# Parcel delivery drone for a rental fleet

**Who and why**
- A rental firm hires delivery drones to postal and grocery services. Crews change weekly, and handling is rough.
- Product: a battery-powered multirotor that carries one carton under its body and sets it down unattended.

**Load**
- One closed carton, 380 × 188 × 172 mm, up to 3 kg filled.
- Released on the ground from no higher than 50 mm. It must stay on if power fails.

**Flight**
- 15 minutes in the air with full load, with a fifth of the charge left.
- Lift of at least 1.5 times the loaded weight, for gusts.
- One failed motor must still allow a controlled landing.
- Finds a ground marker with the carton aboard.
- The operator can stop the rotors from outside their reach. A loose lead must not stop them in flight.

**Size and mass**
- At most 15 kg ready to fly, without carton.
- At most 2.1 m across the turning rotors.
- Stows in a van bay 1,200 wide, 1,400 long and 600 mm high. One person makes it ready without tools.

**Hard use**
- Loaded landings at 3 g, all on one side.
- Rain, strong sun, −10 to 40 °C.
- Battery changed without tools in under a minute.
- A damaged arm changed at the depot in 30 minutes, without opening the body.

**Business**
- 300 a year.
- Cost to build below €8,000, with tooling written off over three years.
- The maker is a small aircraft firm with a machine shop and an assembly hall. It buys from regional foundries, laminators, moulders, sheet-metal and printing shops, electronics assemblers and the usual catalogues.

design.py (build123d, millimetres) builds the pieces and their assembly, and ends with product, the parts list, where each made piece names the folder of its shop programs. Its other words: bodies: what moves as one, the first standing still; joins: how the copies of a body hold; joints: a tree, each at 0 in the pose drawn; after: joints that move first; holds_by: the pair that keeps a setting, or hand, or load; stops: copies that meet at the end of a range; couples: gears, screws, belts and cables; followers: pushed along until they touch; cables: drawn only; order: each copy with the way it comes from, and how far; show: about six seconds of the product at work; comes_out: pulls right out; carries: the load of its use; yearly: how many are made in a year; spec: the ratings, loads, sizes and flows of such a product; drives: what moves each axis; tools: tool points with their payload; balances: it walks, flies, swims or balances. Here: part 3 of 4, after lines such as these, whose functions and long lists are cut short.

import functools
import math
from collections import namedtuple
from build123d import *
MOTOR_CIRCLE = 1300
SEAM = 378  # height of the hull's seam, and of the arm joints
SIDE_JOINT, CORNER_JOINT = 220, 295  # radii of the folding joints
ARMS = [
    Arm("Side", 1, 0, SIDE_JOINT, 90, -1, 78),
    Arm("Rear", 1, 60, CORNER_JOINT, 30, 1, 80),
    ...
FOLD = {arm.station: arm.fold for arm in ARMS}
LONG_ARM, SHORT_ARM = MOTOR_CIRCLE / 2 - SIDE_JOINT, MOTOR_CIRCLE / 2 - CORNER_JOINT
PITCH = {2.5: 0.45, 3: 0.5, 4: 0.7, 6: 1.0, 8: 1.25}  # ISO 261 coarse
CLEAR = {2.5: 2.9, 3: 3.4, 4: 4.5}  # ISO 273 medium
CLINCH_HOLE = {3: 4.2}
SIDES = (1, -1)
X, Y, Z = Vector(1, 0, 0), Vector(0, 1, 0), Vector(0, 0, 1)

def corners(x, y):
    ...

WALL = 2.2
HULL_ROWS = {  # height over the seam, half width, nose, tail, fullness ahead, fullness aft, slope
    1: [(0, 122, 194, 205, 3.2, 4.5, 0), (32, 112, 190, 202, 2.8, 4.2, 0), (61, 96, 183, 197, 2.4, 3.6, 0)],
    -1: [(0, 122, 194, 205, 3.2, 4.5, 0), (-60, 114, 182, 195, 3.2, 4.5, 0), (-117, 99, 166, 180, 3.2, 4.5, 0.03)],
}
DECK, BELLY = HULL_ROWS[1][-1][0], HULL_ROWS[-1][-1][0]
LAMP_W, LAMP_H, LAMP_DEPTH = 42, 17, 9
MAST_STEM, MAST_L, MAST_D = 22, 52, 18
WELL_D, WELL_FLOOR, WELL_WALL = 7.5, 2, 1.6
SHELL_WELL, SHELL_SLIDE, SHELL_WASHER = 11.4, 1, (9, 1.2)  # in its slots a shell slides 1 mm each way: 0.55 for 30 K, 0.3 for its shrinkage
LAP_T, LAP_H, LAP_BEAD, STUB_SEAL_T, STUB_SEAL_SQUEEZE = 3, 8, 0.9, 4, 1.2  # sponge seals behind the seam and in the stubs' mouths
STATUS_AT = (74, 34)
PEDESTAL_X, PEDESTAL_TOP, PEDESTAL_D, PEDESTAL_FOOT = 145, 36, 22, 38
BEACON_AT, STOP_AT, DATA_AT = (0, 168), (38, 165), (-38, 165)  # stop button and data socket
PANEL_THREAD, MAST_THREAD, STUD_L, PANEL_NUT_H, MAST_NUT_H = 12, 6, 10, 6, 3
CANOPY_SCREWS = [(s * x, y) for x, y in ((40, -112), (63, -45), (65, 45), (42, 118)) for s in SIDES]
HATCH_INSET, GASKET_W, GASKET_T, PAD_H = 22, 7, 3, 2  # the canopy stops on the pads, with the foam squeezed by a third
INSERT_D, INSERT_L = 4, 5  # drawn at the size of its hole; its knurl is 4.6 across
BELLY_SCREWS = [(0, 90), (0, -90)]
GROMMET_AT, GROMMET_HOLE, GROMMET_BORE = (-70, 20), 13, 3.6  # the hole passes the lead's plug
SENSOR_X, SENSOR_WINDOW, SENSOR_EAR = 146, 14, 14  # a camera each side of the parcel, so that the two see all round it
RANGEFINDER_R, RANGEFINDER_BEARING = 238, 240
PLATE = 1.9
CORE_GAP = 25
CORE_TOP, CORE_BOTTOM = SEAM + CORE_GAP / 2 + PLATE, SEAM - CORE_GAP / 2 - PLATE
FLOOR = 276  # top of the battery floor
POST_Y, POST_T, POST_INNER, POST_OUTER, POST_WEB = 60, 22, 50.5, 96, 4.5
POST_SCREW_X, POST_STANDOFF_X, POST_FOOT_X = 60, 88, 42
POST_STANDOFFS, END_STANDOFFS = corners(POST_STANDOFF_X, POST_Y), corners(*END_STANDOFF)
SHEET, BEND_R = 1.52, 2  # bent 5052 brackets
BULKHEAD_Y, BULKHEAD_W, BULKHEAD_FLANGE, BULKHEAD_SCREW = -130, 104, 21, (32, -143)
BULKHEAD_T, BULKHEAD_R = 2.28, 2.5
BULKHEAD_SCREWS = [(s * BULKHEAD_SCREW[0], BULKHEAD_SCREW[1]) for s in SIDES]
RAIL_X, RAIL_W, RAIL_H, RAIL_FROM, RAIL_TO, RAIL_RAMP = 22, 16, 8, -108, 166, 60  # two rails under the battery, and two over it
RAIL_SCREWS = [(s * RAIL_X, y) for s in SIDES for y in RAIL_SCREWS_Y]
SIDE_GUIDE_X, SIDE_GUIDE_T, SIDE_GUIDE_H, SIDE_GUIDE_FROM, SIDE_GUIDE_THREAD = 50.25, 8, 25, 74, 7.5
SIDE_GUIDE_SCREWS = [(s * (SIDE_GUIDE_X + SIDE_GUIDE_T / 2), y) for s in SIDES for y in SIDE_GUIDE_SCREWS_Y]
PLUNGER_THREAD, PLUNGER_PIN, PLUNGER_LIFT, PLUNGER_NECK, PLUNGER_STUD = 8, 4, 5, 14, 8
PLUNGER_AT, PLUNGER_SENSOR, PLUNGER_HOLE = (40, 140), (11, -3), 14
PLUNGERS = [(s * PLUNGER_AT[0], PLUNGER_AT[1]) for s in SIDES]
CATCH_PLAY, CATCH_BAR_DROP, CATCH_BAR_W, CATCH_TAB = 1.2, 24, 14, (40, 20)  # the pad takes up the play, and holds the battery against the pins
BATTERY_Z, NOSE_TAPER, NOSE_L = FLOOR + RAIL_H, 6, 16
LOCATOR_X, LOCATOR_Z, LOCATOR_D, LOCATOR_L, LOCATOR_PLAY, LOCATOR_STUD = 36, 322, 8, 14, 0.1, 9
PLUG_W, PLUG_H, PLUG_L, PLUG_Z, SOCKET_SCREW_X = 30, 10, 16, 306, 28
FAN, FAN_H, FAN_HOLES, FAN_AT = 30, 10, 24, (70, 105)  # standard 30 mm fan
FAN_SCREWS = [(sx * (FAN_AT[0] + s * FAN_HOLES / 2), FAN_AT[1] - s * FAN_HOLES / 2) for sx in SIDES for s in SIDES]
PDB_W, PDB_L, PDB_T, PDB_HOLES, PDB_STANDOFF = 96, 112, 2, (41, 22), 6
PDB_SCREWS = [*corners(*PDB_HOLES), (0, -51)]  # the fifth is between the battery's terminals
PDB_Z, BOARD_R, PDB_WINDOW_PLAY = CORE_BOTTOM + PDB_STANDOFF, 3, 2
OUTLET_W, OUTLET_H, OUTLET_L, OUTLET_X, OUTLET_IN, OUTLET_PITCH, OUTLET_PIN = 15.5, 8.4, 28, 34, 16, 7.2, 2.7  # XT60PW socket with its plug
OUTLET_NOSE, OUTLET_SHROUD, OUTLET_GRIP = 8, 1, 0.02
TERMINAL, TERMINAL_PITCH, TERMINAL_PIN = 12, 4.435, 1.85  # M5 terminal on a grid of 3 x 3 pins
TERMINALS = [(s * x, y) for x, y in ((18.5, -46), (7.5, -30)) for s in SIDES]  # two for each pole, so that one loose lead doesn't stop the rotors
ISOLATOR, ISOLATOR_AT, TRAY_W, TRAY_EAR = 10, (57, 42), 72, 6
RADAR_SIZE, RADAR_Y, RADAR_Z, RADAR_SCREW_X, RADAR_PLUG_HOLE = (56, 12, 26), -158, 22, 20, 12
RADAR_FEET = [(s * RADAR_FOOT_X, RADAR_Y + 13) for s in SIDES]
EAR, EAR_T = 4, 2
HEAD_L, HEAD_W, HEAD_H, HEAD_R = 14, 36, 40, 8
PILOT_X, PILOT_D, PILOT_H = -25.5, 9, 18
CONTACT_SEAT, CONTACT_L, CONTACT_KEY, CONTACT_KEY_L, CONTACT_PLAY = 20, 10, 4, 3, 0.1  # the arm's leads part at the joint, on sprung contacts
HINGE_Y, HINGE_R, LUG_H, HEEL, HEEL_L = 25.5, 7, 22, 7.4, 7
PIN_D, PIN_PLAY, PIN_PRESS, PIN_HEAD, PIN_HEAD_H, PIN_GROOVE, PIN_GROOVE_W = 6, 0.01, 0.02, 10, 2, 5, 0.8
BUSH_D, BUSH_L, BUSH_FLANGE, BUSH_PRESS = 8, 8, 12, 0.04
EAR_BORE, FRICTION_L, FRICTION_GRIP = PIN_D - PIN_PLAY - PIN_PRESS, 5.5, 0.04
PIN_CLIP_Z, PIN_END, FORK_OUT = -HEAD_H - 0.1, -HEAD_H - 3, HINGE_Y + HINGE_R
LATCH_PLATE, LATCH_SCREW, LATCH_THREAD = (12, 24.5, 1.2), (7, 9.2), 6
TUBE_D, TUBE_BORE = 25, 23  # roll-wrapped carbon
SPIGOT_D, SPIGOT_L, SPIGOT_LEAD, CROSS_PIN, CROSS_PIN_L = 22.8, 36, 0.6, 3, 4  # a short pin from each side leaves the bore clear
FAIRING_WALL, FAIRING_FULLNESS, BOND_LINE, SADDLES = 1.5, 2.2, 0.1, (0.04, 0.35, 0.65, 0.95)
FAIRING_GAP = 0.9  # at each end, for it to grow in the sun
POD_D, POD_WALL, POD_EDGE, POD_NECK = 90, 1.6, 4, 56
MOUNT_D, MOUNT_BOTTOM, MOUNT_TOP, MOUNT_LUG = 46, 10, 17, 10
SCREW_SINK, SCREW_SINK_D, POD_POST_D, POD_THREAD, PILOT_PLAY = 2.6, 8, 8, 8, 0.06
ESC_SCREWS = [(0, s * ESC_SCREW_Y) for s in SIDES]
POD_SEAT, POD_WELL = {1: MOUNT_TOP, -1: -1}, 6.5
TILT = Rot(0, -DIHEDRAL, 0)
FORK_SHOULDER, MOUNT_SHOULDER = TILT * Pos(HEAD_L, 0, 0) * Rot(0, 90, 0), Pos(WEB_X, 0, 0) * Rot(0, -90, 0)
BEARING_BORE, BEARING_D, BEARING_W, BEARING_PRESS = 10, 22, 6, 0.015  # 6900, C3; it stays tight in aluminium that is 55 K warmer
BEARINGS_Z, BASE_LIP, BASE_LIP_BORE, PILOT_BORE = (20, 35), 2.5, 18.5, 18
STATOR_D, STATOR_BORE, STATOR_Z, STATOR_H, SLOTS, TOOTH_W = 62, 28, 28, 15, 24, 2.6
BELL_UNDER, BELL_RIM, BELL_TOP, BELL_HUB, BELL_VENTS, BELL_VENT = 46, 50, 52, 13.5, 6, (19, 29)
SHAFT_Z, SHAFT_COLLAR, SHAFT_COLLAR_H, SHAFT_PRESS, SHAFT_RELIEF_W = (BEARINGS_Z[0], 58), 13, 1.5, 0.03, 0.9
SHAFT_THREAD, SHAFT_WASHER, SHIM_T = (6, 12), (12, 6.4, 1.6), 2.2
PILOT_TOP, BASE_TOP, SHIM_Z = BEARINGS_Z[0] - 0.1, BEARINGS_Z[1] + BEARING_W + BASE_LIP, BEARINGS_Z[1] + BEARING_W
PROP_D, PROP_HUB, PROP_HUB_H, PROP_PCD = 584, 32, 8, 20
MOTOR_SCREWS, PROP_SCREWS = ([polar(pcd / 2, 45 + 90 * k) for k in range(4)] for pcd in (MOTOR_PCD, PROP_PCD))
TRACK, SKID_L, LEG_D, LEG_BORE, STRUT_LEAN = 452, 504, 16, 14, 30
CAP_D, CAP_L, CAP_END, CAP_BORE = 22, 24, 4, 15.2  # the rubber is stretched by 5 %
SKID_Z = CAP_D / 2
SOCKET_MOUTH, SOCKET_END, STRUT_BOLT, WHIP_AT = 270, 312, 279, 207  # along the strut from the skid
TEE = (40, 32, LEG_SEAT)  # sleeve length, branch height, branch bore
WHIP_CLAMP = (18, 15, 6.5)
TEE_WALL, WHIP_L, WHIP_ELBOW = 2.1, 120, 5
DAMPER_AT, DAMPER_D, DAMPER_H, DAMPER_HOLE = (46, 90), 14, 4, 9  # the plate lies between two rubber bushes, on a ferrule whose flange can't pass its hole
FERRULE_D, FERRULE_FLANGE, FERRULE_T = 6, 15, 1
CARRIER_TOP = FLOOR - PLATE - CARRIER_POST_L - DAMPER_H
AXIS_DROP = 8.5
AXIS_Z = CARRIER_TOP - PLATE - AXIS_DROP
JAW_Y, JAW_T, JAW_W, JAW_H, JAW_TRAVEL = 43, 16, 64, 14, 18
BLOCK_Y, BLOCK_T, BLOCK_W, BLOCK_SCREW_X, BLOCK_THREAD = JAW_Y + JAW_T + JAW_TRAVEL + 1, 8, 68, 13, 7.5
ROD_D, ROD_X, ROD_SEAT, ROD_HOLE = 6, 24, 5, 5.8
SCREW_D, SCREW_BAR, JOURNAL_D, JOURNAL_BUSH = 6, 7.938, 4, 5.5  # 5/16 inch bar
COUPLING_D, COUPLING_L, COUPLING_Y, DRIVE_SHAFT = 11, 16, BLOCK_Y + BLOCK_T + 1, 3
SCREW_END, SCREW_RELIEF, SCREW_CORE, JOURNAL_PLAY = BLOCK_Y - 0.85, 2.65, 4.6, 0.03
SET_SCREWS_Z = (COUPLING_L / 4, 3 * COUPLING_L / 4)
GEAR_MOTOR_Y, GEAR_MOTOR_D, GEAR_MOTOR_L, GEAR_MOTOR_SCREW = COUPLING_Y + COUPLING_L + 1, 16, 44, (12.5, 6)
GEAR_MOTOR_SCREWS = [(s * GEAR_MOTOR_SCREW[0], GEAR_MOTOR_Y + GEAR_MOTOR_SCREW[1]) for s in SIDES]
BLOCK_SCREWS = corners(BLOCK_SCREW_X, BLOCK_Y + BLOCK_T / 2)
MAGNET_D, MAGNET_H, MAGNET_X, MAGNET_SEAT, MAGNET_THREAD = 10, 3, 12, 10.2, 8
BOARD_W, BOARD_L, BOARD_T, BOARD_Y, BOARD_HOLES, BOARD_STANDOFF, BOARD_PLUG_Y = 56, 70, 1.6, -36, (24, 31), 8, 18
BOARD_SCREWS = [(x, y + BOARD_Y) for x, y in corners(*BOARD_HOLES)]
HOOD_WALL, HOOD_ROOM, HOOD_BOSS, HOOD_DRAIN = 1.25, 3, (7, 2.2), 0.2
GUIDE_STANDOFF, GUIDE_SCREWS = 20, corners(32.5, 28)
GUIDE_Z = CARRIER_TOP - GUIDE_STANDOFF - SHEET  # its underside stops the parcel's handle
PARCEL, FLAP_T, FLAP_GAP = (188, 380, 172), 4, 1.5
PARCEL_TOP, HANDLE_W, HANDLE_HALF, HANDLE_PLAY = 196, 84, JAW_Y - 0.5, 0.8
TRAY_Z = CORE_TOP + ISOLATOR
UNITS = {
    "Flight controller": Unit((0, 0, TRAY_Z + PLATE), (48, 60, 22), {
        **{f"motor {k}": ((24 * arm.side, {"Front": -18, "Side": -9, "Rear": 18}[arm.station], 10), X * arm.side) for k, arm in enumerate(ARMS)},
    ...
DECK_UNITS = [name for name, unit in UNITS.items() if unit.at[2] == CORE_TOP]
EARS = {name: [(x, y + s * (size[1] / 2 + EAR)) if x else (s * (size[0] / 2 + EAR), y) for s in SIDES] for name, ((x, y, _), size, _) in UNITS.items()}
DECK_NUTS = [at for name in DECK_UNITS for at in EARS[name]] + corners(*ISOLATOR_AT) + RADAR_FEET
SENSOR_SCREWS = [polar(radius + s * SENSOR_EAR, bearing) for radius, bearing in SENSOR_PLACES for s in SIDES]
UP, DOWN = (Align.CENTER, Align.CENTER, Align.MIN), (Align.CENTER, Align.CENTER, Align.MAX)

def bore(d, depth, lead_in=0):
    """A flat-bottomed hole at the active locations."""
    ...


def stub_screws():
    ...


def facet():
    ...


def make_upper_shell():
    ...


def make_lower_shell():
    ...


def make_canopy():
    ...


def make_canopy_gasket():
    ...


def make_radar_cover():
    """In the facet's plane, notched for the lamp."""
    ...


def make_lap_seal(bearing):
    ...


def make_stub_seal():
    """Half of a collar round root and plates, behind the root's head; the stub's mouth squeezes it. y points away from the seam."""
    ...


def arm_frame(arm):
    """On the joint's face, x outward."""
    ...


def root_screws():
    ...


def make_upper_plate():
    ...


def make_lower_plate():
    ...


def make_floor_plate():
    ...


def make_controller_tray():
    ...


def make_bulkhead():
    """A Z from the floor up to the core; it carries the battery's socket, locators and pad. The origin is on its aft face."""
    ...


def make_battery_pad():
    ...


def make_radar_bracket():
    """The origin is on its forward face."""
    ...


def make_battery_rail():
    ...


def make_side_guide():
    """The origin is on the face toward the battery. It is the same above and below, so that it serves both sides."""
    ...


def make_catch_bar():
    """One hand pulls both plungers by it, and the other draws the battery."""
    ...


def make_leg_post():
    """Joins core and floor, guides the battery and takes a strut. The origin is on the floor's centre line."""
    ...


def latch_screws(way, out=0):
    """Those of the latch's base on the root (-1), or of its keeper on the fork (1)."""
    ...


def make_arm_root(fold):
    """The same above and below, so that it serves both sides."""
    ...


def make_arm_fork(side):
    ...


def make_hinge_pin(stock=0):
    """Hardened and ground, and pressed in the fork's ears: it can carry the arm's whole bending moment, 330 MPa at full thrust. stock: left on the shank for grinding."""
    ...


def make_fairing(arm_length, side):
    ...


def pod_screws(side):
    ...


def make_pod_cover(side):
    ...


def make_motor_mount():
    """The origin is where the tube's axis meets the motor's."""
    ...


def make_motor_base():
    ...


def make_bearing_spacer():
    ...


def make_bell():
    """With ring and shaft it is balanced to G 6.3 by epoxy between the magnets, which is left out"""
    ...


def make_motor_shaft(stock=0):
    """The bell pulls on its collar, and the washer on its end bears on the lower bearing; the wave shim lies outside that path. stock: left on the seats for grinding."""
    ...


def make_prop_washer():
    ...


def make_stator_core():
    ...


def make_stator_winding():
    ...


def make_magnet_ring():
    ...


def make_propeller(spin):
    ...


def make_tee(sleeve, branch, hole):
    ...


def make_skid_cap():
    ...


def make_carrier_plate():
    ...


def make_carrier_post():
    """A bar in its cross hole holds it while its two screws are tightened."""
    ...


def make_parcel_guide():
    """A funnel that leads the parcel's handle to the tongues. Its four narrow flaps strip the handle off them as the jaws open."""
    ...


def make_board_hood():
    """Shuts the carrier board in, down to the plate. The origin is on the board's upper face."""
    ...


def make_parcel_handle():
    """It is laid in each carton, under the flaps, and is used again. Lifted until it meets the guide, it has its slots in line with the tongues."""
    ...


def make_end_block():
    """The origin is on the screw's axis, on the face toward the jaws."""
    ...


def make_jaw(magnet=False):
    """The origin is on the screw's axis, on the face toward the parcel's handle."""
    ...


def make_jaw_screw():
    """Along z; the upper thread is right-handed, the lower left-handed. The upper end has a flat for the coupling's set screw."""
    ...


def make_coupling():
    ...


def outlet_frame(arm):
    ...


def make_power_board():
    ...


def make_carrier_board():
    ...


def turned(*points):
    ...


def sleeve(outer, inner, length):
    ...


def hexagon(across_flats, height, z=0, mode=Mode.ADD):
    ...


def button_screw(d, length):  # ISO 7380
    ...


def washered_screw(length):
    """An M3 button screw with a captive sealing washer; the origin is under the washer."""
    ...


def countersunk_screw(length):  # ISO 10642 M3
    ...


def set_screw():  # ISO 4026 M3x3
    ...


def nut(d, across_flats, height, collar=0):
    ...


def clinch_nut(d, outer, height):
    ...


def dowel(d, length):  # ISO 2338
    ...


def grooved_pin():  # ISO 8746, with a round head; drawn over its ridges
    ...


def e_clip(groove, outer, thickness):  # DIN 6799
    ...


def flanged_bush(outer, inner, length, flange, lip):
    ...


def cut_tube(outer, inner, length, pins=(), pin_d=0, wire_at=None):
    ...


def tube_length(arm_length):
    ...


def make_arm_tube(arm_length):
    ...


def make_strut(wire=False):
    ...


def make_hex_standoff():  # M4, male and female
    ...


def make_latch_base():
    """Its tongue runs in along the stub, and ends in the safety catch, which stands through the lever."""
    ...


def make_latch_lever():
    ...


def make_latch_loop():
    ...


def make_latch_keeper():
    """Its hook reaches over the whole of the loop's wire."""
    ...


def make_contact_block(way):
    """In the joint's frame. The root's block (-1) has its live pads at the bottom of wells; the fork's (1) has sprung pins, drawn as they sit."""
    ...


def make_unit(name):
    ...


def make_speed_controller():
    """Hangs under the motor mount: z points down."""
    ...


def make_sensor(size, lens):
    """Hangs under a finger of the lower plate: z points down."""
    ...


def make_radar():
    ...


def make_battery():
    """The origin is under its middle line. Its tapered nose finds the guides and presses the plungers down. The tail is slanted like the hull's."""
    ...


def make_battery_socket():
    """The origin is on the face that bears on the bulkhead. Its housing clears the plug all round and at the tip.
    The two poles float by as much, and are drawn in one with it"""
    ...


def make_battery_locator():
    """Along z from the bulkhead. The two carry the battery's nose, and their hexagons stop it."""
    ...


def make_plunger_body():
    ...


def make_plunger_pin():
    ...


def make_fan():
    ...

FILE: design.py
def outlet_section(x, inset=0):
    """Keyed by two bevels on one side."""
    with BuildSketch(Plane.YZ.offset(x)) as shape:
        with Locations((0, OUTLET_H / 2)):
            Rectangle(OUTLET_W - 2 * inset, OUTLET_H - 2 * inset)
        chamfer(shape.vertices().group_by(Axis.X)[-1], 2 - inset / 2)
    return Sketch(shape.sketch.faces())


def make_outlet():
    """On the power board; x points the way its leads leave."""
    with BuildPart() as outlet:
        extrude(outlet_section(0), OUTLET_IN - OUTLET_NOSE, dir=X)
        extrude(outlet_section(OUTLET_IN - OUTLET_NOSE, OUTLET_SHROUD), OUTLET_NOSE, dir=X)
    return outlet.part


def make_arm_plug():
    """In its outlet's frame."""
    mouth = OUTLET_IN - OUTLET_NOSE
    with BuildPart() as plug:
        extrude(outlet_section(mouth), OUTLET_L - mouth, dir=X)
        extrude(outlet_section(mouth, OUTLET_SHROUD + OUTLET_GRIP), OUTLET_NOSE, dir=X, mode=Mode.SUBTRACT)
    return plug.part


def make_terminal():
    with BuildPart() as terminal:
        Box(TERMINAL, TERMINAL, 10, align=UP)
        hexagon(8, 3, 10)
    return terminal.part


def make_isolator():
    """A gel bobbin that hangs from z = 0, with a stud up and a tapped hole below."""
    r, t, size = ISOLATOR / 2, 3 / 2, ISOLATOR
    return turned((0, 5), (t, 5), (t, 0), (r, 0), (r, -1.5), (r - 1, -size / 2), (r, 1.5 - size), (r, -size), (t, -size), (t, -size / 2), (0, -size / 2))


def make_damper():
    """It stands on the carrier plate, with its neck in the hole; drawn as it sits, squeezed by an eighth."""
    bush, neck, hole = DAMPER_D / 2, DAMPER_HOLE / 2, FERRULE_D / 2
    return turned((hole, -PLATE / 2), (neck, -PLATE / 2), (neck, 0), (bush, 0), (bush, DAMPER_H - 1), (bush - 1, DAMPER_H), (hole, DAMPER_H))


def make_ferrule():
    r, flange, hole, length = FERRULE_D / 2, FERRULE_FLANGE / 2, 4.2 / 2, 2 * DAMPER_H + PLATE
    return turned((hole, -FERRULE_T), (flange, -FERRULE_T), (flange, 0), (r, 0), (r, length), (hole, length))


def make_mast_antenna():
    r = MAST_D / 2
    return turned((0, -STUD_L + 2), (MAST_THREAD / 2, -STUD_L + 2), (MAST_THREAD / 2, 0), (7, 0), (7, 2), (4, 4), (4, MAST_STEM - 3), (r, MAST_STEM),
                  (r, MAST_STEM + MAST_L - 1.5), (r - 1.5, MAST_STEM + MAST_L), (0, MAST_STEM + MAST_L))


def panel_part(*head):
    return turned((0, -STUD_L), (PANEL_THREAD / 2, -STUD_L), (PANEL_THREAD / 2, 0), *head)


def make_beacon():
    return panel_part((15, 0), (15, 5), (14.3, 5.5), (14.3, 21), (12, 24), (0, 24))


def make_stop_button():
    return panel_part((8, 0), (8, 2), (5, 2), (5, 4), (8, 4), (7.5, 6.5), (0, 7))


def make_data_socket():
    return panel_part((8, 0), (8, 4), (7, 5), (0, 5))


def make_status_lamp():
    return panel_part((8, 0), (8, 2), (7, 2), (6.5, 5), (4, 7.3), (0, 8))


def make_lamp():
    """The origin is on the facet, at the seam; y points along the facet."""
    with BuildPart() as lamp:
        with Locations((0, 0.7, 0)):
            Box(LAMP_W - 0.5, LAMP_H - 1.6, WALL, align=(Align.CENTER, Align.MIN, Align.MAX))
        with Locations((0, 2, -WALL)):
            Box(LAMP_W + 8, LAMP_H + 2, LAMP_DEPTH - WALL, align=(Align.CENTER, Align.MIN, Align.MAX))
    return lamp.part


def make_whip():
    """The origin is on the clamp's face; the stud points to +y."""
    with BuildPart() as whip:
        with Locations(Rot(-90, 0, 0)):
            Cylinder(WHIP_CLAMP[2] / 2 - 0.1, 6, align=UP)
            Cylinder(WHIP_ELBOW, 2 * WHIP_ELBOW, align=DOWN)
        with Locations((0, -WHIP_ELBOW, 0)):
            Cone(2.5, 4, WHIP_L, align=DOWN)
    return whip.part


def make_gear_motor():
    """The origin is on its axis, at its face; a foot on top bears on the carrier plate."""
    with BuildPart() as motor:
        with Locations(Rot(-90, 0, 0)):
            Cylinder(GEAR_MOTOR_D / 2, GEAR_MOTOR_L, align=UP)
        Box(12, 12, AXIS_DROP, align=(Align.CENTER, Align.MIN, Align.MIN))
        with BuildSketch(Plane.XY.offset(AXIS_DROP)):
            with Locations((0, GEAR_MOTOR_SCREW[1])):
                SlotCenterToCenter(2 * GEAR_MOTOR_SCREW[0], 8)
                with GridLocations(2 * GEAR_MOTOR_SCREW[0], 0, 2, 1):
                    Circle(CLEAR[3] / 2, mode=Mode.SUBTRACT)
        extrude(amount=-EAR_T)
        with Locations(Rot(90, 0, 0)):
            bore(DRIVE_SHAFT + 0.04, 6)
    return motor.part


def make_gear_motor_shaft():
    with BuildPart() as shaft:
        with Locations((0, 0, 6)):
            Cylinder(DRIVE_SHAFT / 2, 14, align=DOWN)
        with Locations((0, 0.5 - DRIVE_SHAFT / 2, -1)):
            Box(DRIVE_SHAFT, 1, 8, align=(Align.CENTER, Align.MAX, Align.MAX), mode=Mode.SUBTRACT)
    return shaft.part


def make_magnet():
    """It hangs from z = 0, and is countersunk for an M3 screw."""
    return turned((CLEAR[3] / 2, -MAGNET_H), (MAGNET_D / 2, -MAGNET_H), (MAGNET_D / 2, 0), (3.36, 0), (CLEAR[3] / 2, CLEAR[3] / 2 - 3.36))


def make_grommet():
    r, inner = GROMMET_HOLE / 2, GROMMET_BORE / 2
    return turned((inner, -1.6), (r + 2, -1.6), (r + 2, -0.2), (r, -0.2), (r, WALL + 0.2), (r + 2, WALL + 0.2), (r + 2, WALL + 1.6), (inner, WALL + 1.6))


def make_parcel():
    """The filled carton up to its top flaps; the handle lies on what it holds."""
    with BuildPart() as parcel:
        with Locations((0, 0, -FLAP_T)):
            Box(*PARCEL[:2], PARCEL[2] - FLAP_T, align=DOWN)
            fillet(parcel.edges().filter_by(lambda edge: edge.center().Z < -FLAP_T - 1), 2)
            Box(HANDLE_W + 0.4, 2 * HANDLE_HALF + 0.4, SHEET, align=DOWN, mode=Mode.SUBTRACT)
        with Locations((0, 0, -PARCEL[2])):  # where the bottom flaps meet
            Box(FLAP_GAP, PARCEL[1], 3, mode=Mode.SUBTRACT)
    return parcel.part


def make_parcel_flap():
    """It is slit for the handle's walls, and is taped down over its foot."""
    with BuildPart() as flap:
        with BuildSketch():
            RectangleRounded(*PARCEL[:2], 2)
            split(bisect_by=Plane.YZ.offset(FLAP_GAP / 2))
            with Locations([(0, s * (HANDLE_HALF - (SHEET + BEND_R) / 2)) for s in SIDES]):
                Rectangle(HANDLE_W + 0.4, SHEET + BEND_R + 0.4, mode=Mode.SUBTRACT)
        extrude(amount=-FLAP_T)
    return flap.part


# ================================================================ places
FLIP = Rot(180, 0, 0)
FACE_AFT, FACE_AHEAD = Rot(-90, 0, 0), Rot(90, 0, 0)
HULL = Pos(0, 0, SEAM)
FLOOR_UNDER, CARRIER_UNDER, DECK_Z = FLOOR - PLATE, CARRIER_TOP - PLATE, SEAM + DECK
PDB_TOP = PDB_Z + PDB_T
SOCKET_AT = Vector(0, BULKHEAD_Y - BULKHEAD_T, PLUG_Z)
CATCH_BAR_Z = FLOOR_UNDER - CATCH_BAR_DROP - PLATE
RANGEFINDER = Rot(0, 0, RANGEFINDER_BEARING) * Pos(RANGEFINDER_R, 0, CORE_BOTTOM) * FLIP
BOARD_Z = CARRIER_UNDER + BOARD_STANDOFF
MASTS = [(s * PEDESTAL_X, 0) for s in SIDES]
PANEL_PARTS = [BEACON_AT, STOP_AT, DATA_AT]
LEGS = [(side, end) for side in SIDES for end in (-1, 1)]


def at(places, z, turn=Location()):
    return [Pos(x, y, z) * turn for x, y in places]


def belly_z(y):
    return SEAM + BELLY + HULL_ROWS[-1][-1][-1] * y


def belly_frame(x, y):
    return Pos(x, y, belly_z(y)) * Rot(math.degrees(math.atan(HULL_ROWS[-1][-1][-1])), 0, 0)


def arm_length(arm):
    return MOTOR_CIRCLE / 2 - arm.joint


def latch_frame(arm):
    """The hinge is aft and the latch ahead, on both sides of the aircraft."""
    return arm_frame(arm) * Rot(0 if arm.side > 0 else 180, 0, 0)


def hinge_frame(arm):
    return arm_frame(arm) * Pos(0, arm.side * HINGE_Y, 0)


def tube_frame(arm):
    return arm_frame(arm) * TILT


def pod_frame(arm):
    return tube_frame(arm) * Pos(arm_length(arm), 0, 0)


def rotor_frame(arm):
    return pod_frame(arm) * Rot(0, 0, arm.blade)


def each(frame, places, piece, arms=ARMS):
    return [frame(arm) * place * piece for arm in arms for place in places]


def height(*levels):
    return [Pos(0, 0, z) for z in levels]


def strut_frame(side, end):
    return Pos(side * TRACK / 2, end * POST_Y, SKID_Z) * Rot(0, -side * STRUT_LEAN, 0)


def whip_place(side):
    return (strut_frame(side, -1) * Pos(0, -WHIP_CLAMP[1], WHIP_AT)).position


def camera_frame(side):
    return Pos(side * SENSOR_X, 0, CORE_BOTTOM) * FLIP


def jaw_frame(end, y):
    return Rot(0, 0, 0 if end > 0 else 180) * Pos(0, y, AXIS_Z)


def arms_with(**traits):
    return [arm for arm in ARMS if all(getattr(arm, key) == value for key, value in traits.items())]


LONG, SHORT = arms_with(joint=SIDE_JOINT), arms_with(joint=CORNER_JOINT)

if __name__ == "__main__":
    m3x6, m3x8, m3x10, m3x14, m3x16, m3x30 = (button_screw(3, length) for length in (6, 8, 10, 14, 16, 30))
    m4x8, m4x10, m4x12, m4x20 = (button_screw(4, length) for length in (8, 10, 12, 20))
    clinch_m3, lock_nut_m3, lock_nut_m4 = clinch_nut(3, 6.3, 1.5), nut(3, 5.5, 2.4, 1.6), nut(4, 7, 3.2, 1.8)
    leg_post, rail, hex_standoff, fan, outlet, terminal = make_leg_post(), make_battery_rail(), make_hex_standoff(), make_fan(), make_outlet(), make_terminal()
    tee, whip_clamp, cap, whip, mast = make_tee(*TEE), make_tee(*WHIP_CLAMP), make_skid_cap(), make_whip(), make_mast_antenna()
    front_strut, rear_strut, skid = make_strut(True), make_strut(), cut_tube(LEG_D, LEG_BORE, SKID_L)
    isolator, damper, ferrule, side_guide, locator = make_isolator(), make_damper(), make_ferrule(), make_side_guide(), make_battery_locator()
    shell_screw, belly_screw, camera, flap = washered_screw(10), washered_screw(8), make_sensor(20, (0,)), make_parcel_flap()
    carrier_post, end_block, grub = make_carrier_post(), make_end_block(), set_screw()
    plunger_body, plunger_pin = make_plunger_body(), make_plunger_pin()
    rod_length = 2 * (BLOCK_Y + ROD_SEAT + 0.5)
    rod, journal_bush = dowel(ROD_D - 0.02, rod_length), flanged_bush(JOURNAL_BUSH + BUSH_PRESS, JOURNAL_D + 0.02, 6, 9.5, 0.75)
    insert = turned((1.5, -INSERT_L), (INSERT_D / 2, -INSERT_L), (INSERT_D / 2, 0), (1.5, 0))
    panel_nut, mast_nut, plunger_nut = nut(PANEL_THREAD, 18, PANEL_NUT_H), nut(MAST_THREAD, 10, MAST_NUT_H), nut(PLUNGER_THREAD, 13, 4)
    pdb_standoff, board_standoff, guide_standoff = (sleeve(CLINCH_HOLE[3], 3, length) for length in (PDB_STANDOFF, BOARD_STANDOFF, GUIDE_STANDOFF))
    cross_pins = [Pos(0, s * TUBE_D / 2, SPIGOT_L / 2) * Rot(-90 * s, 0, 0) for s in SIDES]
    here, magnet_place = [Location()], jaw_frame(-1, JAW_Y) * Pos(MAGNET_X, JAW_T / 2, JAW_H / 2)
    over_tube, under_tube = ([Pos(HEAD_L + FAIRING_GAP, 0, s * BOND_LINE / 2)] for s in SIDES)
    assembly = Compound(children=[
        Pos(0, 0, CORE_BOTTOM) * make_lower_plate(),  # Lower plate-1
        Pos(0, 0, CORE_TOP - PLATE) * make_upper_plate(),  # Upper plate-1
        *[place * clinch_m3 for place in at(DECK_NUTS, CORE_TOP - PLATE, FLIP)],  # Deck nut
        *[place * clinch_m3 for place in at(SENSOR_SCREWS, CORE_BOTTOM + PLATE)],  # Sensor nut
        *[place * hex_standoff for place in at(POST_STANDOFFS, CORE_BOTTOM + PLATE) + at(END_STANDOFFS, CORE_TOP - PLATE, FLIP)],  # Core standoff
        *[place * m4x8 for place in at(POST_STANDOFFS, CORE_TOP)],  # Standoff screw
        *[Pos(x, y, CORE_BOTTOM - BULKHEAD_T * (y < 0)) * FLIP * m4x10 for x, y in END_STANDOFFS],  # End standoff screw
        *[place * lock_nut_m4 for place in at(END_STANDOFFS, CORE_TOP)],  # Standoff nut
        *[Pos(0, end * POST_Y, FLOOR) * Rot(0, 0, 90 - 90 * side) * leg_post for side, end in LEGS],  # Leg post
        *[place * m4x12 for place in at(corners(POST_SCREW_X, POST_Y), CORE_BOTTOM + PLATE)],  # Post screw
        Pos(0, 0, FLOOR_UNDER) * make_floor_plate(),  # Floor plate-1
        *[place * m4x8 for place in at(corners(POST_FOOT_X, POST_Y), FLOOR_UNDER, FLIP)],  # Floor screw
        *[place * clinch_m3 for place in at(BELLY_SCREWS, FLOOR)],  # Belly nut
        *[place * Pos(s * RAIL_X, 0) * rail for place in (Pos(0, 0, FLOOR), Pos(0, 0, CORE_BOTTOM) * Rot(0, 180, 0)) for s in SIDES],  # Battery rail
        *[place * m3x8 for place in at(RAIL_SCREWS, FLOOR_UNDER, FLIP) + at(RAIL_SCREWS, CORE_BOTTOM + PLATE)],  # Rail screw
        *[Pos(s * SIDE_GUIDE_X, 0, CORE_BOTTOM - SIDE_GUIDE_H / 2) * Rot(0, 90 - 90 * s, 0) * side_guide for s in SIDES],  # Side guide
        *[place * m3x8 for place in at(SIDE_GUIDE_SCREWS, CORE_BOTTOM + PLATE)],  # Side guide screw
        *[Pos(s * FAN_AT[0], FAN_AT[1], FLOOR) * fan for s in SIDES],  # Fan
        *[place * clinch_m3 for place in at(FAN_SCREWS, FLOOR_UNDER, FLIP)],  # Fan nut
        *[place * m3x14 for place in at(FAN_SCREWS, FLOOR + FAN_H)],  # Fan screw
        Pos(0, BULKHEAD_Y, FLOOR) * make_bulkhead(),  # Bulkhead-1
        *[place * clinch_m3 for place in at(BULKHEAD_SCREWS, FLOOR + BULKHEAD_T)],  # Bulkhead nut
        *[place * m3x8 for place in at(BULKHEAD_SCREWS, FLOOR_UNDER, FLIP)],  # Bulkhead screw
        Pos(SOCKET_AT) * make_battery_socket(),  # Battery socket-1
        *[Pos(s * SOCKET_SCREW_X, BULKHEAD_Y, PLUG_Z) * FACE_AFT * m3x8 for s in SIDES],  # Socket screw
        *[Pos(s * LOCATOR_X, BULKHEAD_Y, LOCATOR_Z) * FACE_AFT * locator for s in SIDES],  # Battery locator
        *[Pos(s * LOCATOR_X, SOCKET_AT.Y, LOCATOR_Z) * FACE_AHEAD * lock_nut_m4 for s in SIDES],  # Locator nut
        Pos(0, BULKHEAD_Y, LOCATOR_Z) * FACE_AFT * make_battery_pad(),  # Battery pad-1
        Pos(0, 0, BATTERY_Z) * make_battery(),  # Battery-1
        *[place * Rot(0, 0, 90 - 90 * s) * plunger_body for s, place in zip(SIDES, at(PLUNGERS, FLOOR_UNDER))],  # Plunger body
        *[place * plunger_pin for place in at(PLUNGERS, FLOOR_UNDER)],  # Plunger pin
        *[place * plunger_nut for place in at(PLUNGERS, FLOOR)],  # Plunger nut
        Pos(0, PLUNGER_AT[1], CATCH_BAR_Z) * make_catch_bar(),  # Catch bar-1
        *[place * lock_nut_m4 for place in at(PLUNGERS, CATCH_BAR_Z, FLIP)],  # Catch bar nut
        Pos(0, 0, PDB_Z) * make_power_board(),  # Power board-1
        *[place * pdb_standoff for place in at(PDB_SCREWS, CORE_BOTTOM)],  # Power board standoff
        *[place * m3x6 for place in at(PDB_SCREWS, PDB_TOP)],  # Power board screw
        *each(outlet_frame, height(PDB_TOP), outlet),  # Power outlet
        *each(outlet_frame, height(PDB_TOP), make_arm_plug()),  # Arm plug
        *[place * terminal for place in at(TERMINALS, PDB_TOP)],  # Battery terminal
        *[place * FLIP * isolator for place in at(corners(*ISOLATOR_AT), CORE_TOP)],  # Isolator
        Pos(0, 0, TRAY_Z) * make_controller_tray(),  # Controller tray-1
        *[place * clinch_m3 for place in at(EARS["Flight controller"], TRAY_Z, FLIP)],  # Tray nut
        *[place * m3x6 for place in at(corners(*ISOLATOR_AT), TRAY_Z + PLATE)],  # Tray screw
        Pos(UNITS["Flight controller"].at) * make_unit("Flight controller"),  # Flight controller-1
        *[place * m3x6 for place in at(EARS["Flight controller"], TRAY_Z + PLATE + EAR_T)],  # Controller screw
        Pos(UNITS["Computer"].at) * make_unit("Computer"),  # Computer-1
        Pos(UNITS["Converter"].at) * make_unit("Converter"),  # Converter-1
        Pos(UNITS["Flight converter"].at) * make_unit("Flight converter"),  # Flight converter-1
        Pos(UNITS["Stop receiver"].at) * make_unit("Stop receiver"),  # Stop receiver-1
        Pos(UNITS["Radio"].at) * make_unit("Radio"),  # Radio-1
        Pos(UNITS["Satellite receiver"].at) * make_unit("Satellite receiver"),  # Satellite receiver-1
        *[place * m3x6 for name in DECK_UNITS for place in at(EARS[name], CORE_TOP + EAR_T)],  # Deck screw
        Pos(0, RADAR_Y, CORE_TOP) * make_radar_bracket(),  # Radar bracket-1
        *[place * m3x6 for place in at(RADAR_FEET, CORE_TOP + SHEET)],  # Radar bracket screw
        Pos(0, RADAR_Y, CORE_TOP + RADAR_Z) * make_radar(),  # Radar-1
        *[Pos(s * RADAR_SCREW_X, RADAR_Y + SHEET, CORE_TOP + RADAR_Z) * FACE_AFT * m3x6 for s in SIDES],  # Radar screw
        *[camera_frame(s) * camera for s in SIDES],  # Landing camera
        RANGEFINDER * make_sensor(16, (-2.6, 2.6)),  # Rangefinder-1
        *[place * m3x6 for place in at(SENSOR_SCREWS, CORE_BOTTOM - EAR_T, FLIP)],  # Sensor screw
        HULL * make_lower_shell(),  # Lower shell-1
        *[place * shell_screw for place in at(stub_screws(), SEAM - PILOT_H - WELL_FLOOR, FLIP)],  # Lower shell screw
        *[place * belly_screw for place in at(BELLY_SCREWS, FLOOR_UNDER - WELL_FLOOR, FLIP)],  # Belly screw
        Pos(*GROMMET_AT, belly_z(GROMMET_AT[1])) * make_grommet(),  # Grommet-1
        belly_frame(*STATUS_AT) * FLIP * make_status_lamp(),  # Status lamp-1
        belly_frame(*STATUS_AT) * Pos(0, 0, WALL) * panel_nut,  # Status lamp nut-1
        HULL * make_lap_seal(270),  # Nose seam seal-1

        HULL * make_lap_seal(330),  # Front left seam seal-1
        HULL * make_lap_seal(210),  # Front right seam seal-1
        HULL * make_lap_seal(30),  # Rear left seam seal-1
        HULL * make_lap_seal(150),  # Rear right seam seal-1
        HULL * make_lap_seal(90),  # Tail seam seal-1
        *each(arm_frame, [Rot(turn, 0, 0) * Plane.YZ.offset(-HEAD_L - STUB_SEAL_T).location for turn in (0, 180)], make_stub_seal()),  # Stub seal
        HULL * make_upper_shell(),  # Upper shell-1
        *[place * shell_screw for place in at(stub_screws(), SEAM + PILOT_H + WELL_FLOOR)],  # Upper shell screw
        *[place * insert for place in at(CANOPY_SCREWS, DECK_Z + PAD_H)],  # Canopy insert
        Pos(0, 0, DECK_Z) * make_canopy_gasket(),  # Canopy gasket-1
        Pos(0, 0, DECK_Z + PAD_H) * make_canopy(),  # Canopy-1
        *[place * m3x6 for place in at(CANOPY_SCREWS, DECK_Z + PAD_H + WELL_FLOOR)],  # Canopy screw
        HULL * facet().location * make_lamp(),  # Nose lamp-1
        HULL * facet().location * make_radar_cover(),  # Radar cover-1
        *[place * mast for place in at(MASTS, SEAM + PEDESTAL_TOP)],  # Satellite antenna
        *[place * mast_nut for place in at(MASTS, SEAM + PEDESTAL_TOP - WALL, FLIP)],  # Antenna nut
        Pos(*BEACON_AT, DECK_Z) * make_beacon(),  # Beacon-1
        Pos(*STOP_AT, DECK_Z) * make_stop_button(),  # Stop button-1
        Pos(*DATA_AT, DECK_Z) * make_data_socket(),  # Data socket-1
        *[place * panel_nut for place in at(PANEL_PARTS, DECK_Z - WALL, FLIP)],  # Panel nut
        *each(latch_frame, here, make_arm_root(FOLD["Side"]), arms_with(station="Side")),  # Side root
        *each(latch_frame, here, make_arm_root(FOLD["Rear"]), arms_with(station="Rear")),  # Rear root
        *each(latch_frame, here, make_arm_root(FOLD["Front"]), arms_with(station="Front")),  # Front root
        *[place * m3x8 for place in at(root_screws(), CORE_TOP)],  # Upper root screw
        *[place * m3x8 for place in at(root_screws(), CORE_BOTTOM, FLIP)],  # Lower root screw
        *each(hinge_frame, [Pos(0, 0, LUG_H / 2), FLIP * Pos(0, 0, LUG_H / 2)], flanged_bush(BUSH_D + BUSH_PRESS, PIN_D + 0.03, BUSH_L, BUSH_FLANGE, 1)),  # Hinge bush
        *each(hinge_frame, height(-FRICTION_L / 2), sleeve(BUSH_D + BUSH_PRESS, PIN_D - PIN_PLAY - FRICTION_GRIP, FRICTION_L)),  # Friction insert
        *each(latch_frame, here, make_contact_block(-1)),  # Root contact
        *each(latch_frame, here, make_latch_base()),  # Latch base
        *each(latch_frame, here, make_latch_lever()),  # Latch lever
        *each(latch_frame, here, make_latch_loop()),  # Latch loop
        *each(latch_frame, latch_screws(-1, LATCH_PLATE[2]), m3x6),  # Latch screw
        *each(arm_frame, here, make_arm_fork(1), arms_with(side=1)),  # Left fork
        *each(arm_frame, here, make_arm_fork(-1), arms_with(side=-1)),  # Right fork
        *each(latch_frame, here, make_contact_block(1)),  # Arm contact
        *each(latch_frame, here, make_latch_keeper()),  # Latch keeper
        *each(latch_frame, latch_screws(1, LATCH_PLATE[2]), m3x6),  # Keeper screw
        *each(hinge_frame, height(HEAD_H / 2), make_hinge_pin()),  # Hinge pin
        *each(hinge_frame, height(HEAD_H / 2 + PIN_CLIP_Z - 0.75), e_clip(PIN_GROOVE, 11, 0.7)),  # Hinge clip
        *each(arm_frame, [FORK_SHOULDER], make_arm_tube(LONG_ARM), LONG),  # Long tube
        *each(arm_frame, [FORK_SHOULDER], make_arm_tube(SHORT_ARM), SHORT),  # Short tube
        *each(arm_frame, [FORK_SHOULDER * place for place in cross_pins], grooved_pin()),  # Fork pin
        *each(pod_frame, [MOUNT_SHOULDER * place for place in cross_pins], grooved_pin()),  # Mount pin
        *each(tube_frame, over_tube, make_fairing(LONG_ARM, 1), LONG),  # Long upper fairing
        *each(tube_frame, under_tube, make_fairing(LONG_ARM, -1), LONG),  # Long lower fairing
        *each(tube_frame, over_tube, make_fairing(SHORT_ARM, 1), SHORT),  # Short upper fairing
        *each(tube_frame, under_tube, make_fairing(SHORT_ARM, -1), SHORT),  # Short lower fairing
        *each(pod_frame, here, make_motor_mount()),  # Motor mount
        *each(pod_frame, here, make_pod_cover(1)),  # Upper pod cover
        *each(pod_frame, here, make_pod_cover(-1)),  # Lower pod cover
        *each(pod_frame, at(pod_screws(1), POD_SEAT[1] + POD_WALL), m3x8),  # Upper pod screw
        *each(pod_frame, at(pod_screws(-1), POD_SEAT[-1] - POD_WALL, FLIP), m3x8),  # Lower pod screw
        *each(pod_frame, [Pos(0, 0, MOUNT_BOTTOM) * FLIP], make_speed_controller()),  # Speed controller
        *each(pod_frame, at(ESC_SCREWS, MOUNT_BOTTOM - EAR_T, FLIP), m3x8),  # Speed controller screw
        *each(pod_frame, here, make_motor_base()),  # Motor base
        *each(pod_frame, at(MOTOR_SCREWS, MOUNT_BOTTOM + SCREW_SINK, FLIP), m4x10),  # Motor screw
        *each(pod_frame, height(STATOR_Z), make_stator_core()),  # Stator core
        *each(pod_frame, height(STATOR_Z), make_stator_winding()),  # Stator winding
        *each(pod_frame, height(*BEARINGS_Z), sleeve(BEARING_D, 14.4, BEARING_W)),  # Bearing outer ring
        *each(pod_frame, height(*BEARINGS_Z), sleeve(13.8, BEARING_BORE, BEARING_W)),  # Bearing inner ring
        *each(pod_frame, height(BEARINGS_Z[0] + BEARING_W), make_bearing_spacer()),  # Bearing spacer
        *each(rotor_frame, here, make_motor_shaft()),  # Motor shaft
        *each(rotor_frame, height(SHIM_Z), sleeve(13.5, BEARING_BORE + 0.2, SHIM_T)),  # Wave shim
        *each(rotor_frame, height(SHAFT_Z[0] - SHAFT_WASHER[2]), sleeve(*SHAFT_WASHER)),  # Shaft washer
        *each(rotor_frame, at([(0, 0)], SHAFT_Z[0] - SHAFT_WASHER[2], FLIP), button_screw(*SHAFT_THREAD)),  # Shaft screw
        *each(rotor_frame, here, make_bell()),  # Motor bell
        *each(rotor_frame, here, make_magnet_ring()),  # Magnet ring
        *each(rotor_frame, height(BELL_TOP), make_propeller(1), arms_with(spin=1)),  # Anticlockwise propeller
        *each(rotor_frame, height(BELL_TOP), make_propeller(-1), arms_with(spin=-1)),  # Clockwise propeller
        *each(rotor_frame, height(BELL_TOP + PROP_HUB_H), make_prop_washer()),  # Propeller washer
        *each(rotor_frame, at(PROP_SCREWS, BELL_TOP + PROP_HUB_H + PLATE), m3x16),  # Propeller screw
        *[strut_frame(side, -1) * Pos(0, 0, LEG_D / 2) * front_strut for side in SIDES],  # Front strut
        *[strut_frame(side, 1) * Pos(0, 0, LEG_D / 2) * rear_strut for side in SIDES],  # Rear strut
        *[strut_frame(side, end) * Pos(0, end * POST_T / 2, STRUT_BOLT) * Rot(-90 * end, 0, 0) * m3x30 for side, end in LEGS],  # Strut bolt
        *[strut_frame(side, end) * Pos(0, -end * POST_T / 2, STRUT_BOLT) * Rot(90 * end, 0, 0) * lock_nut_m3 for side, end in LEGS],  # Strut nut
        *[strut_frame(side, end) * tee for side, end in LEGS],  # Skid tee
        *[Pos(side * TRACK / 2, SKID_L / 2, SKID_Z) * FACE_AHEAD * skid for side in SIDES],  # Skid
        *[Pos(side * TRACK / 2, CAP_L - CAP_END - SKID_L / 2, SKID_Z) * FACE_AHEAD * cap for side in SIDES],  # Front skid cap
        *[Pos(side * TRACK / 2, SKID_L / 2 + CAP_END - CAP_L, SKID_Z) * FACE_AFT * cap for side in SIDES],  # Rear skid cap
        *[strut_frame(side, -1) * Pos(0, 0, WHIP_AT) * FACE_AHEAD * whip_clamp for side in SIDES],  # Whip holder
        *[Pos(whip_place(side)) * whip for side in SIDES],  # Whip antenna
        *[place * damper for place in at(corners(*DAMPER_AT), CARRIER_TOP) + at(corners(*DAMPER_AT), CARRIER_UNDER, FLIP)],  # Carrier damper
        *[place * ferrule for place in at(corners(*DAMPER_AT), CARRIER_UNDER - DAMPER_H)],  # Damper ferrule
        *[place * carrier_post for place in at(corners(*DAMPER_AT), CARRIER_TOP + DAMPER_H)],  # Carrier post
        *[place * m4x10 for place in at(corners(*DAMPER_AT), FLOOR)],  # Carrier post screw
        Pos(0, 0, CARRIER_UNDER) * make_carrier_plate(),  # Carrier plate-1
        *[place * m4x20 for place in at(corners(*DAMPER_AT), CARRIER_UNDER - DAMPER_H - FERRULE_T, FLIP)],  # Carrier screw
        *[jaw_frame(end, BLOCK_Y) * end_block for end in SIDES],  # End block
        *[place * m3x8 for place in at(BLOCK_SCREWS, CARRIER_TOP)],  # End block screw
        *[jaw_frame(end, BLOCK_Y) * FACE_AHEAD * journal_bush for end in SIDES],  # Journal bush
        *[Pos(s * ROD_X, rod_length / 2, AXIS_Z) * FACE_AHEAD * rod for s in SIDES],  # Guide rod
        jaw_frame(1, JAW_Y) * make_jaw(),  # Rear jaw-1
        jaw_frame(-1, JAW_Y) * make_jaw(magnet=True),  # Front jaw-1
        magnet_place * make_magnet(),  # Jaw magnet-1
        magnet_place * countersunk_screw(10),  # Magnet screw-1
        Pos(0, 0, AXIS_Z) * FACE_AFT * Rot(0, 0, 180) * make_jaw_screw(),  # Jaw screw-1
        Pos(0, COUPLING_Y, AXIS_Z) * FACE_AFT * Rot(0, 0, 180) * make_coupling(),  # Coupling-1
        *[Pos(0, COUPLING_Y + y, AXIS_Z - d / 2 + 0.5 - 3) * FLIP * grub for y, d in zip(SET_SCREWS_Z, (JOURNAL_D - JOURNAL_PLAY, DRIVE_SHAFT))],  # Set screw
        Pos(0, GEAR_MOTOR_Y, AXIS_Z) * make_gear_motor(),  # Gear motor-1
        Pos(0, GEAR_MOTOR_Y, AXIS_Z) * FACE_AFT * Rot(0, 0, 180) * make_gear_motor_shaft(),  # Gear motor shaft-1
        *[place * clinch_m3 for place in at(GEAR_MOTOR_SCREWS, CARRIER_TOP)],  # Gear motor nut
        *[place * m3x6 for place in at(GEAR_MOTOR_SCREWS, CARRIER_UNDER - EAR_T, FLIP)],  # Gear motor screw
        *[place * board_standoff for place in at(BOARD_SCREWS, CARRIER_UNDER)],  # Carrier board standoff
        Pos(0, BOARD_Y, BOARD_Z + BOARD_T) * Rot(0, 180, 0) * make_carrier_board(),  # Carrier board-1
        Pos(0, BOARD_Y, BOARD_Z + BOARD_T) * make_board_hood(),  # Board hood-1
        *[place * m3x10 for place in at(BOARD_SCREWS, BOARD_Z + BOARD_T + HOOD_BOSS[1] + HOOD_WALL)],  # Carrier board screw
        *[place * guide_standoff for place in at(GUIDE_SCREWS, CARRIER_TOP, FLIP)],  # Guide standoff
        Pos(0, 0, GUIDE_Z) * make_parcel_guide(),  # Parcel guide-1
        *[place * m3x6 for place in at(GUIDE_SCREWS, GUIDE_Z, FLIP)],  # Guide screw
        Pos(0, 0, PARCEL_TOP) * make_parcel_handle(),  # Parcel handle-1
        Pos(0, 0, PARCEL_TOP) * make_parcel(),  # Parcel-1
        *[Pos(0, 0, PARCEL_TOP) * Rot(0, 0, turn) * flap for turn in (0, 180)],  # Parcel flap
    ])


# ================================================================ product
def xyz(vector):
    return [round(v, 3) + 0.0 for v in Vector(vector)]


def point(frame, x=0, y=0, z=0):
    return (frame * Pos(x, y, z)).position


def way(frame, direction):
    return xyz(point(frame, *direction) - frame.position)


def copies(name, count):
    return [f"{name}-{k + 1}" for k in range(count)]


def own(arm, name, count=1):
    """An arm's copies of a piece. A name with a choice in it, such as "{length} tube", is shared by some arms only."""
    def called(a):
        return name.format(station=a.station, side="Left" if a.side > 0 else "Right", length="Long" if a in LONG else "Short", spin="Anticlockwise" if a.spin > 0 else "Clockwise")
    first = count * sum(called(a) == called(arm) for a in ARMS[:ARMS.index(arm)])
    return [f"{called(arm)}-{first + k + 1}" for k in range(count)]


def one(arm, name):
    return own(arm, name)[0]


def title(arm, what):
    return f"{arm.station.lower()} {'left' if arm.side > 0 else 'right'} {what}"


def made(folder, material, finish, **more):
    return {"folder": folder, "material": material, "finish": finish, **more}


def thread(d, start, end, male=False, pitch=None):
    return {"male": male, "d": d, "pitch": pitch or PITCH[d], "from": list(start), "to": list(end)}


def unit(name, finish, grams, material="ABS", **more):
    return {"bought": name, "finish": finish, "material": material, "grams": grams, **more}


def tube(outer, inner, length, finish="black plastic"):
    return unit(f"carbon fibre tube {outer} x {inner} x {length:g}, roll-wrapped", finish, round(math.pi / 4 * (outer**2 - inner**2) * length * 0.00155), "carbon fibre")


def standard(name, material="stainless steel 304"):
    return {"bought": name, "finish": "stainless steel", "material": material}


def sealing_screw(length):
    return unit(f"self-sealing button screw M3 x {length}, with an O-ring under its head", "stainless steel", 0.5, "stainless steel 304",
                threads=[thread(3, (0, 0, 0), (0, 0, -length), True)])


def washered(length):
    top = SHELL_WASHER[1]
    return unit(f"button screw M3 x {length}, with a captive sealing washer {SHELL_WASHER[0]} across", "stainless steel", 1, "stainless steel 304",
                threads=[thread(3, (0, 0, top), (0, 0, top - length), True)])


AL, AL_STRONG, AL_SHEET = "aluminium 6061-T6", "aluminium 7075-T6", "aluminium 5052-H32"
STAINLESS, STAINLESS_HARD, SHELL, ACETAL, RUBBER, FOAM = "stainless steel 303", "stainless steel 420", "ASA", "acetal (POM)", "rubber EPDM", "foam"
GREY, BLACK, BLACK_PLASTIC = "#7b8088 plastic", "black anodised aluminium", "#1b1c1f plastic"
# Everything shakes: each screw and stud that doesn't end in a nylon-insert nut has a nylon locking patch (DIN 267-28), which is not drawn
SCREWS = {
    "M3x6": ["Power board screw", "Tray screw", "Controller screw", "Deck screw", "Radar bracket screw", "Radar screw", "Sensor screw", "Latch screw", "Keeper screw",
             "Gear motor screw", "Guide screw"],
    "M3x8": ["Bulkhead screw", "Rail screw", "Side guide screw", "Socket screw", "Upper root screw", "Lower root screw", "Upper pod screw", "Lower pod screw",
             "Speed controller screw", "End block screw"],
    "M3x10": ["Carrier board screw"], "M3x14": ["Fan screw"], "M3x16": ["Propeller screw"], "M3x30": ["Strut bolt"],
    "M4x8": ["Standoff screw", "Floor screw"], "M4x10": ["Motor screw", "End standoff screw", "Carrier post screw"], "M4x12": ["Post screw"], "M4x20": ["Carrier screw"],
    "M6x12": ["Shaft screw"],
}
CLINCH_NUTS = {  # count and sheet
    "Deck nut": (len(DECK_NUTS), "Upper plate"), "Sensor nut": (len(SENSOR_SCREWS), "Lower plate"), "Tray nut": (2, "Controller tray"), "Fan nut": (4, "Floor plate"),
    "Belly nut": (2, "Floor plate"), "Bulkhead nut": (2, "Bulkhead"), "Gear motor nut": (2, "Carrier plate"),
}
CLINCH_STANDOFFS = {  # count, length and sheet
    "Power board standoff": (len(PDB_SCREWS), PDB_STANDOFF, "Lower plate"), "Carrier board standoff": (4, BOARD_STANDOFF, "Carrier plate"),
    "Guide standoff": (4, GUIDE_STANDOFF, "Carrier plate"),
}
SEAM_SEALS = [f"{where} seam seal" for where in ("Nose", "Front left", "Front right", "Rear left", "Rear right", "Tail")]
PANEL_STUD = [thread(PANEL_THREAD, (0, 0, 0), (0, 0, -STUD_L), True, 1)]
LATCH = "adjustable over-centre draw latch 50 mm, 1200 N, with safety catch, stainless"
PLUNGER = "indexing plunger M8 x 1, pin 4, with return spring, M4 stud and position sensor 5 V"
STATOR, GEAR_MOTOR = "wound stator 6215, 24 slots, 150 rpm/V, 44 V 1100 W brushless motor", "sealed gear motor 16 mm, 12 V 4 W, 35:1, 330 rpm, with foot"
PIECES = {
    "Upper shell": made("upper_shell", SHELL, GREY), "Lower shell": made("lower_shell", SHELL, GREY), "Canopy": made("canopy", SHELL, "#566279 plastic"),
    "Radar cover": made("radar_cover", SHELL, GREY), "Board hood": made("board_hood", SHELL, BLACK_PLASTIC),
    # The foam is closed-cell EPDM sponge with an adhesive back
    **{name: made(name.lower().replace(" ", "_"), FOAM, "black rubber") for name in ("Canopy gasket", "Stub seal", "Battery pad")},
    **{name: unit(f"self-adhesive closed-cell EPDM sponge strip {LAP_H} x {LAP_T}, with a bead", "black rubber", 1, FOAM) for name in SEAM_SEALS},
    **{f"{length} {half} fairing": made(f"{length.lower()}_{half}_fairing", SHELL, GREY) for length in ("Long", "Short") for half in ("upper", "lower")},
    "Upper pod cover": made("upper_pod_cover", SHELL, GREY), "Lower pod cover": made("lower_pod_cover", SHELL, GREY),
    **{name: made(name.lower().replace(" ", "_"), AL, BLACK) for name in (
        "Upper plate", "Lower plate", "Floor plate", "Controller tray", "Leg post", "Side root", "Front root", "Motor mount", "Motor base", "Propeller washer",
        "Carrier plate", "Carrier post", "End block", "Catch bar")},
    **{name: made(name.lower().replace(" ", "_"), AL_STRONG, BLACK) for name in ("Left fork", "Right fork", "Motor bell")},
    "Rear root": made("rear_root", AL, "#d6b93c anodised aluminium"),
    **{name: made(name.lower().replace(" ", "_"), AL_SHEET, BLACK) for name in ("Bulkhead", "Radar bracket", "Parcel guide", "Parcel handle")},
    "Hinge pin": made("hinge_pin", STAINLESS_HARD, "stainless steel"), "Motor shaft": made("motor_shaft", STAINLESS, "stainless steel"),
    # The front jaw's thread and its mate on the screw are left-handed, which a listed thread can't say
    "Jaw screw": made("jaw_screw", STAINLESS, "stainless steel", threads=[thread(SCREW_D, (0, 0, s * (JAW_Y + SCREW_RELIEF)), (0, 0, s * SCREW_END), True) for s in SIDES]),
    "Bearing spacer": made("bearing_spacer", AL, "aluminium"), "Coupling": made("coupling", AL, BLACK),
    "Battery rail": made("battery_rail", ACETAL, BLACK_PLASTIC), "Side guide": made("side_guide", ACETAL, BLACK_PLASTIC),
    **{f"{end} jaw": made(f"{end.lower()}_jaw", ACETAL, BLACK_PLASTIC, threads=[thread(SCREW_D, (0, 0, 0), (0, JAW_T, 0))]) for end in ("Front", "Rear")},
    "Skid tee": made("skid_tee", "PA6-GF30", BLACK_PLASTIC), "Whip holder": made("whip_holder", "PA6-GF30", BLACK_PLASTIC),
    "Front skid cap": made("skid_cap", RUBBER, "black rubber"), "Rear skid cap": made("skid_cap", RUBBER, "#c9ae3a rubber"),
    "Power board": made("power_board", "FR4", "green plastic"), "Carrier board": made("carrier_board", "FR4", BLACK_PLASTIC),
    **{name: standard(f"ISO7380 {size}") for size, names in SCREWS.items() for name in names},
    **{name: standard("CLINCH M3") for name in CLINCH_NUTS},
    **{name: standard(f"STANDOFF M3x{length}") for name, (_, length, _) in CLINCH_STANDOFFS.items()},
    **{name: standard(size) for name, size in (
        ("Standoff nut", "ISO10511 M4"), ("Locator nut", "ISO10511 M4"), ("Catch bar nut", "ISO10511 M4"), ("Strut nut", "ISO10511 M3"), ("Antenna nut", "ISO4035 M6x0.75"),
        ("Panel nut", "ISO4035 M12x1"), ("Status lamp nut", "ISO4035 M12x1"), ("Plunger nut", "ISO4035 M8x1"), ("Set screw", "ISO4026 M3x3"),
        ("Magnet screw", "ISO10642 M3x10"), ("Shaft washer", "ISO7089 M6"))},
    **{name: unit(f"round-head grooved pin ISO 8746 {CROSS_PIN} x {CROSS_PIN_L}", "stainless steel", 0.4, STAINLESS) for name in ("Fork pin", "Mount pin")},
    "Hinge clip": standard(f"DIN6799 {PIN_GROOVE}", "stainless spring steel 301"),
    "Canopy screw": sealing_screw(6), "Upper shell screw": washered(10), "Lower shell screw": washered(10), "Belly screw": washered(8),
    "Canopy insert": {"bought": f"INSERT M3x{INSERT_L}"},
    "Bearing outer ring": {"bought": "BEARING 6900"}, "Bearing inner ring": {"bought": "BEARING 6900"},  # 6900-2Z; the balls and shields are drawn with the outer ring
    "Jaw magnet": unit(f"neodymium ring magnet {MAGNET_D} x {MAGNET_H}, countersunk for M3", "chrome", 1.4, "neodymium"),
    "Core standoff": unit(f"hexagon standoff M4 x {CORE_GAP}, male and female", "#b3262b anodised aluminium", 3, AL,
                          threads=[thread(4, (0, 0, 0), (0, 0, -10), True), thread(4, (0, 0, CORE_GAP), (0, 0, CORE_GAP - 10))]),
    "Long tube": tube(TUBE_D, TUBE_BORE, tube_length(LONG_ARM)), "Short tube": tube(TUBE_D, TUBE_BORE, tube_length(SHORT_ARM)),
    "Front strut": tube(LEG_D, LEG_BORE, SOCKET_END - LEG_D / 2), "Rear strut": tube(LEG_D, LEG_BORE, SOCKET_END - LEG_D / 2), "Skid": tube(LEG_D, LEG_BORE, SKID_L),
    "Hinge bush": unit("flanged bronze-backed PTFE plain bearing 6 x 8 x 8", "brass", 1.8, "phosphor bronze"),
    "Journal bush": unit("flanged polymer plain bearing 4 x 5.5 x 6", "#55585c plastic", 0.2, "PA6"),
    "Friction insert": unit(f"friction hinge insert {PIN_D} x {BUSH_D} x {FRICTION_L}, 1.5 N m", "stainless steel", 1, "stainless spring steel 301"),
    "Root contact": unit(f"keyed butt connector {CONTACT_SEAT} round, socket with recessed pads: two of 40 A and three for signals", BLACK_PLASTIC, 7, "PA6-GF30 V0"),
    "Arm contact": unit(f"keyed butt connector {CONTACT_SEAT} round, plug with sprung pins and face seal: two of 40 A and three for signals", BLACK_PLASTIC, 8, "PA6-GF30 V0"),
    "Guide rod": unit("ground guide rod 6 h6, stainless", "stainless steel", 36, "stainless steel 420"),
    # The loop's threaded adjuster and the safety catch's spring are left out
    **{f"Latch {part}": unit(LATCH, "stainless steel", grams, "stainless steel 304") for part, grams in (("base", 4), ("lever", 6), ("loop", 2))},
    "Latch keeper": unit("hooked keeper for the draw latch, 1200 N, stainless", "stainless steel", 4, "stainless steel 304"),
    "Plunger body": unit(PLUNGER, "blackened steel", 10, STAINLESS, threads=[thread(PLUNGER_THREAD, (0, 0, 0), (0, 0, PLATE + RAIL_H - 0.4), True, 1)]),
    "Plunger pin": unit(PLUNGER, "blackened steel", 6, STAINLESS, threads=[thread(4, (0, 0, -CATCH_BAR_DROP), (0, 0, -CATCH_BAR_DROP - PLUNGER_STUD), True)]),
    "Battery locator": unit(f"locating pin {LOCATOR_D} x {LOCATOR_L}, tapered, with hexagon shoulder and M4 stud", "stainless steel", 9, STAINLESS,
                            threads=[thread(4, (0, 0, 0), (0, 0, -LOCATOR_STUD), True)]),
    # The stator's laminations are drawn as one stack, and each coil as one loop
    "Stator core": unit(STATOR, "steel", 140, "electrical steel M270-35A"), "Stator winding": unit(STATOR, "copper", 70, "copper"),
    "Magnet ring": unit("rotor ring 69 x 21.5 with 28 neodymium magnets, coated", "#1b1c1f paint", 75, "mild steel S235"),
    # It only preloads the bearings, and carries no thrust. It is drawn as a ring, as high as it sits
    "Wave shim": unit("crest-to-crest wave spring for a 10 shaft, 5 high when free, 22 N at 2.2", "stainless steel", 0.5, "stainless spring steel 301"),
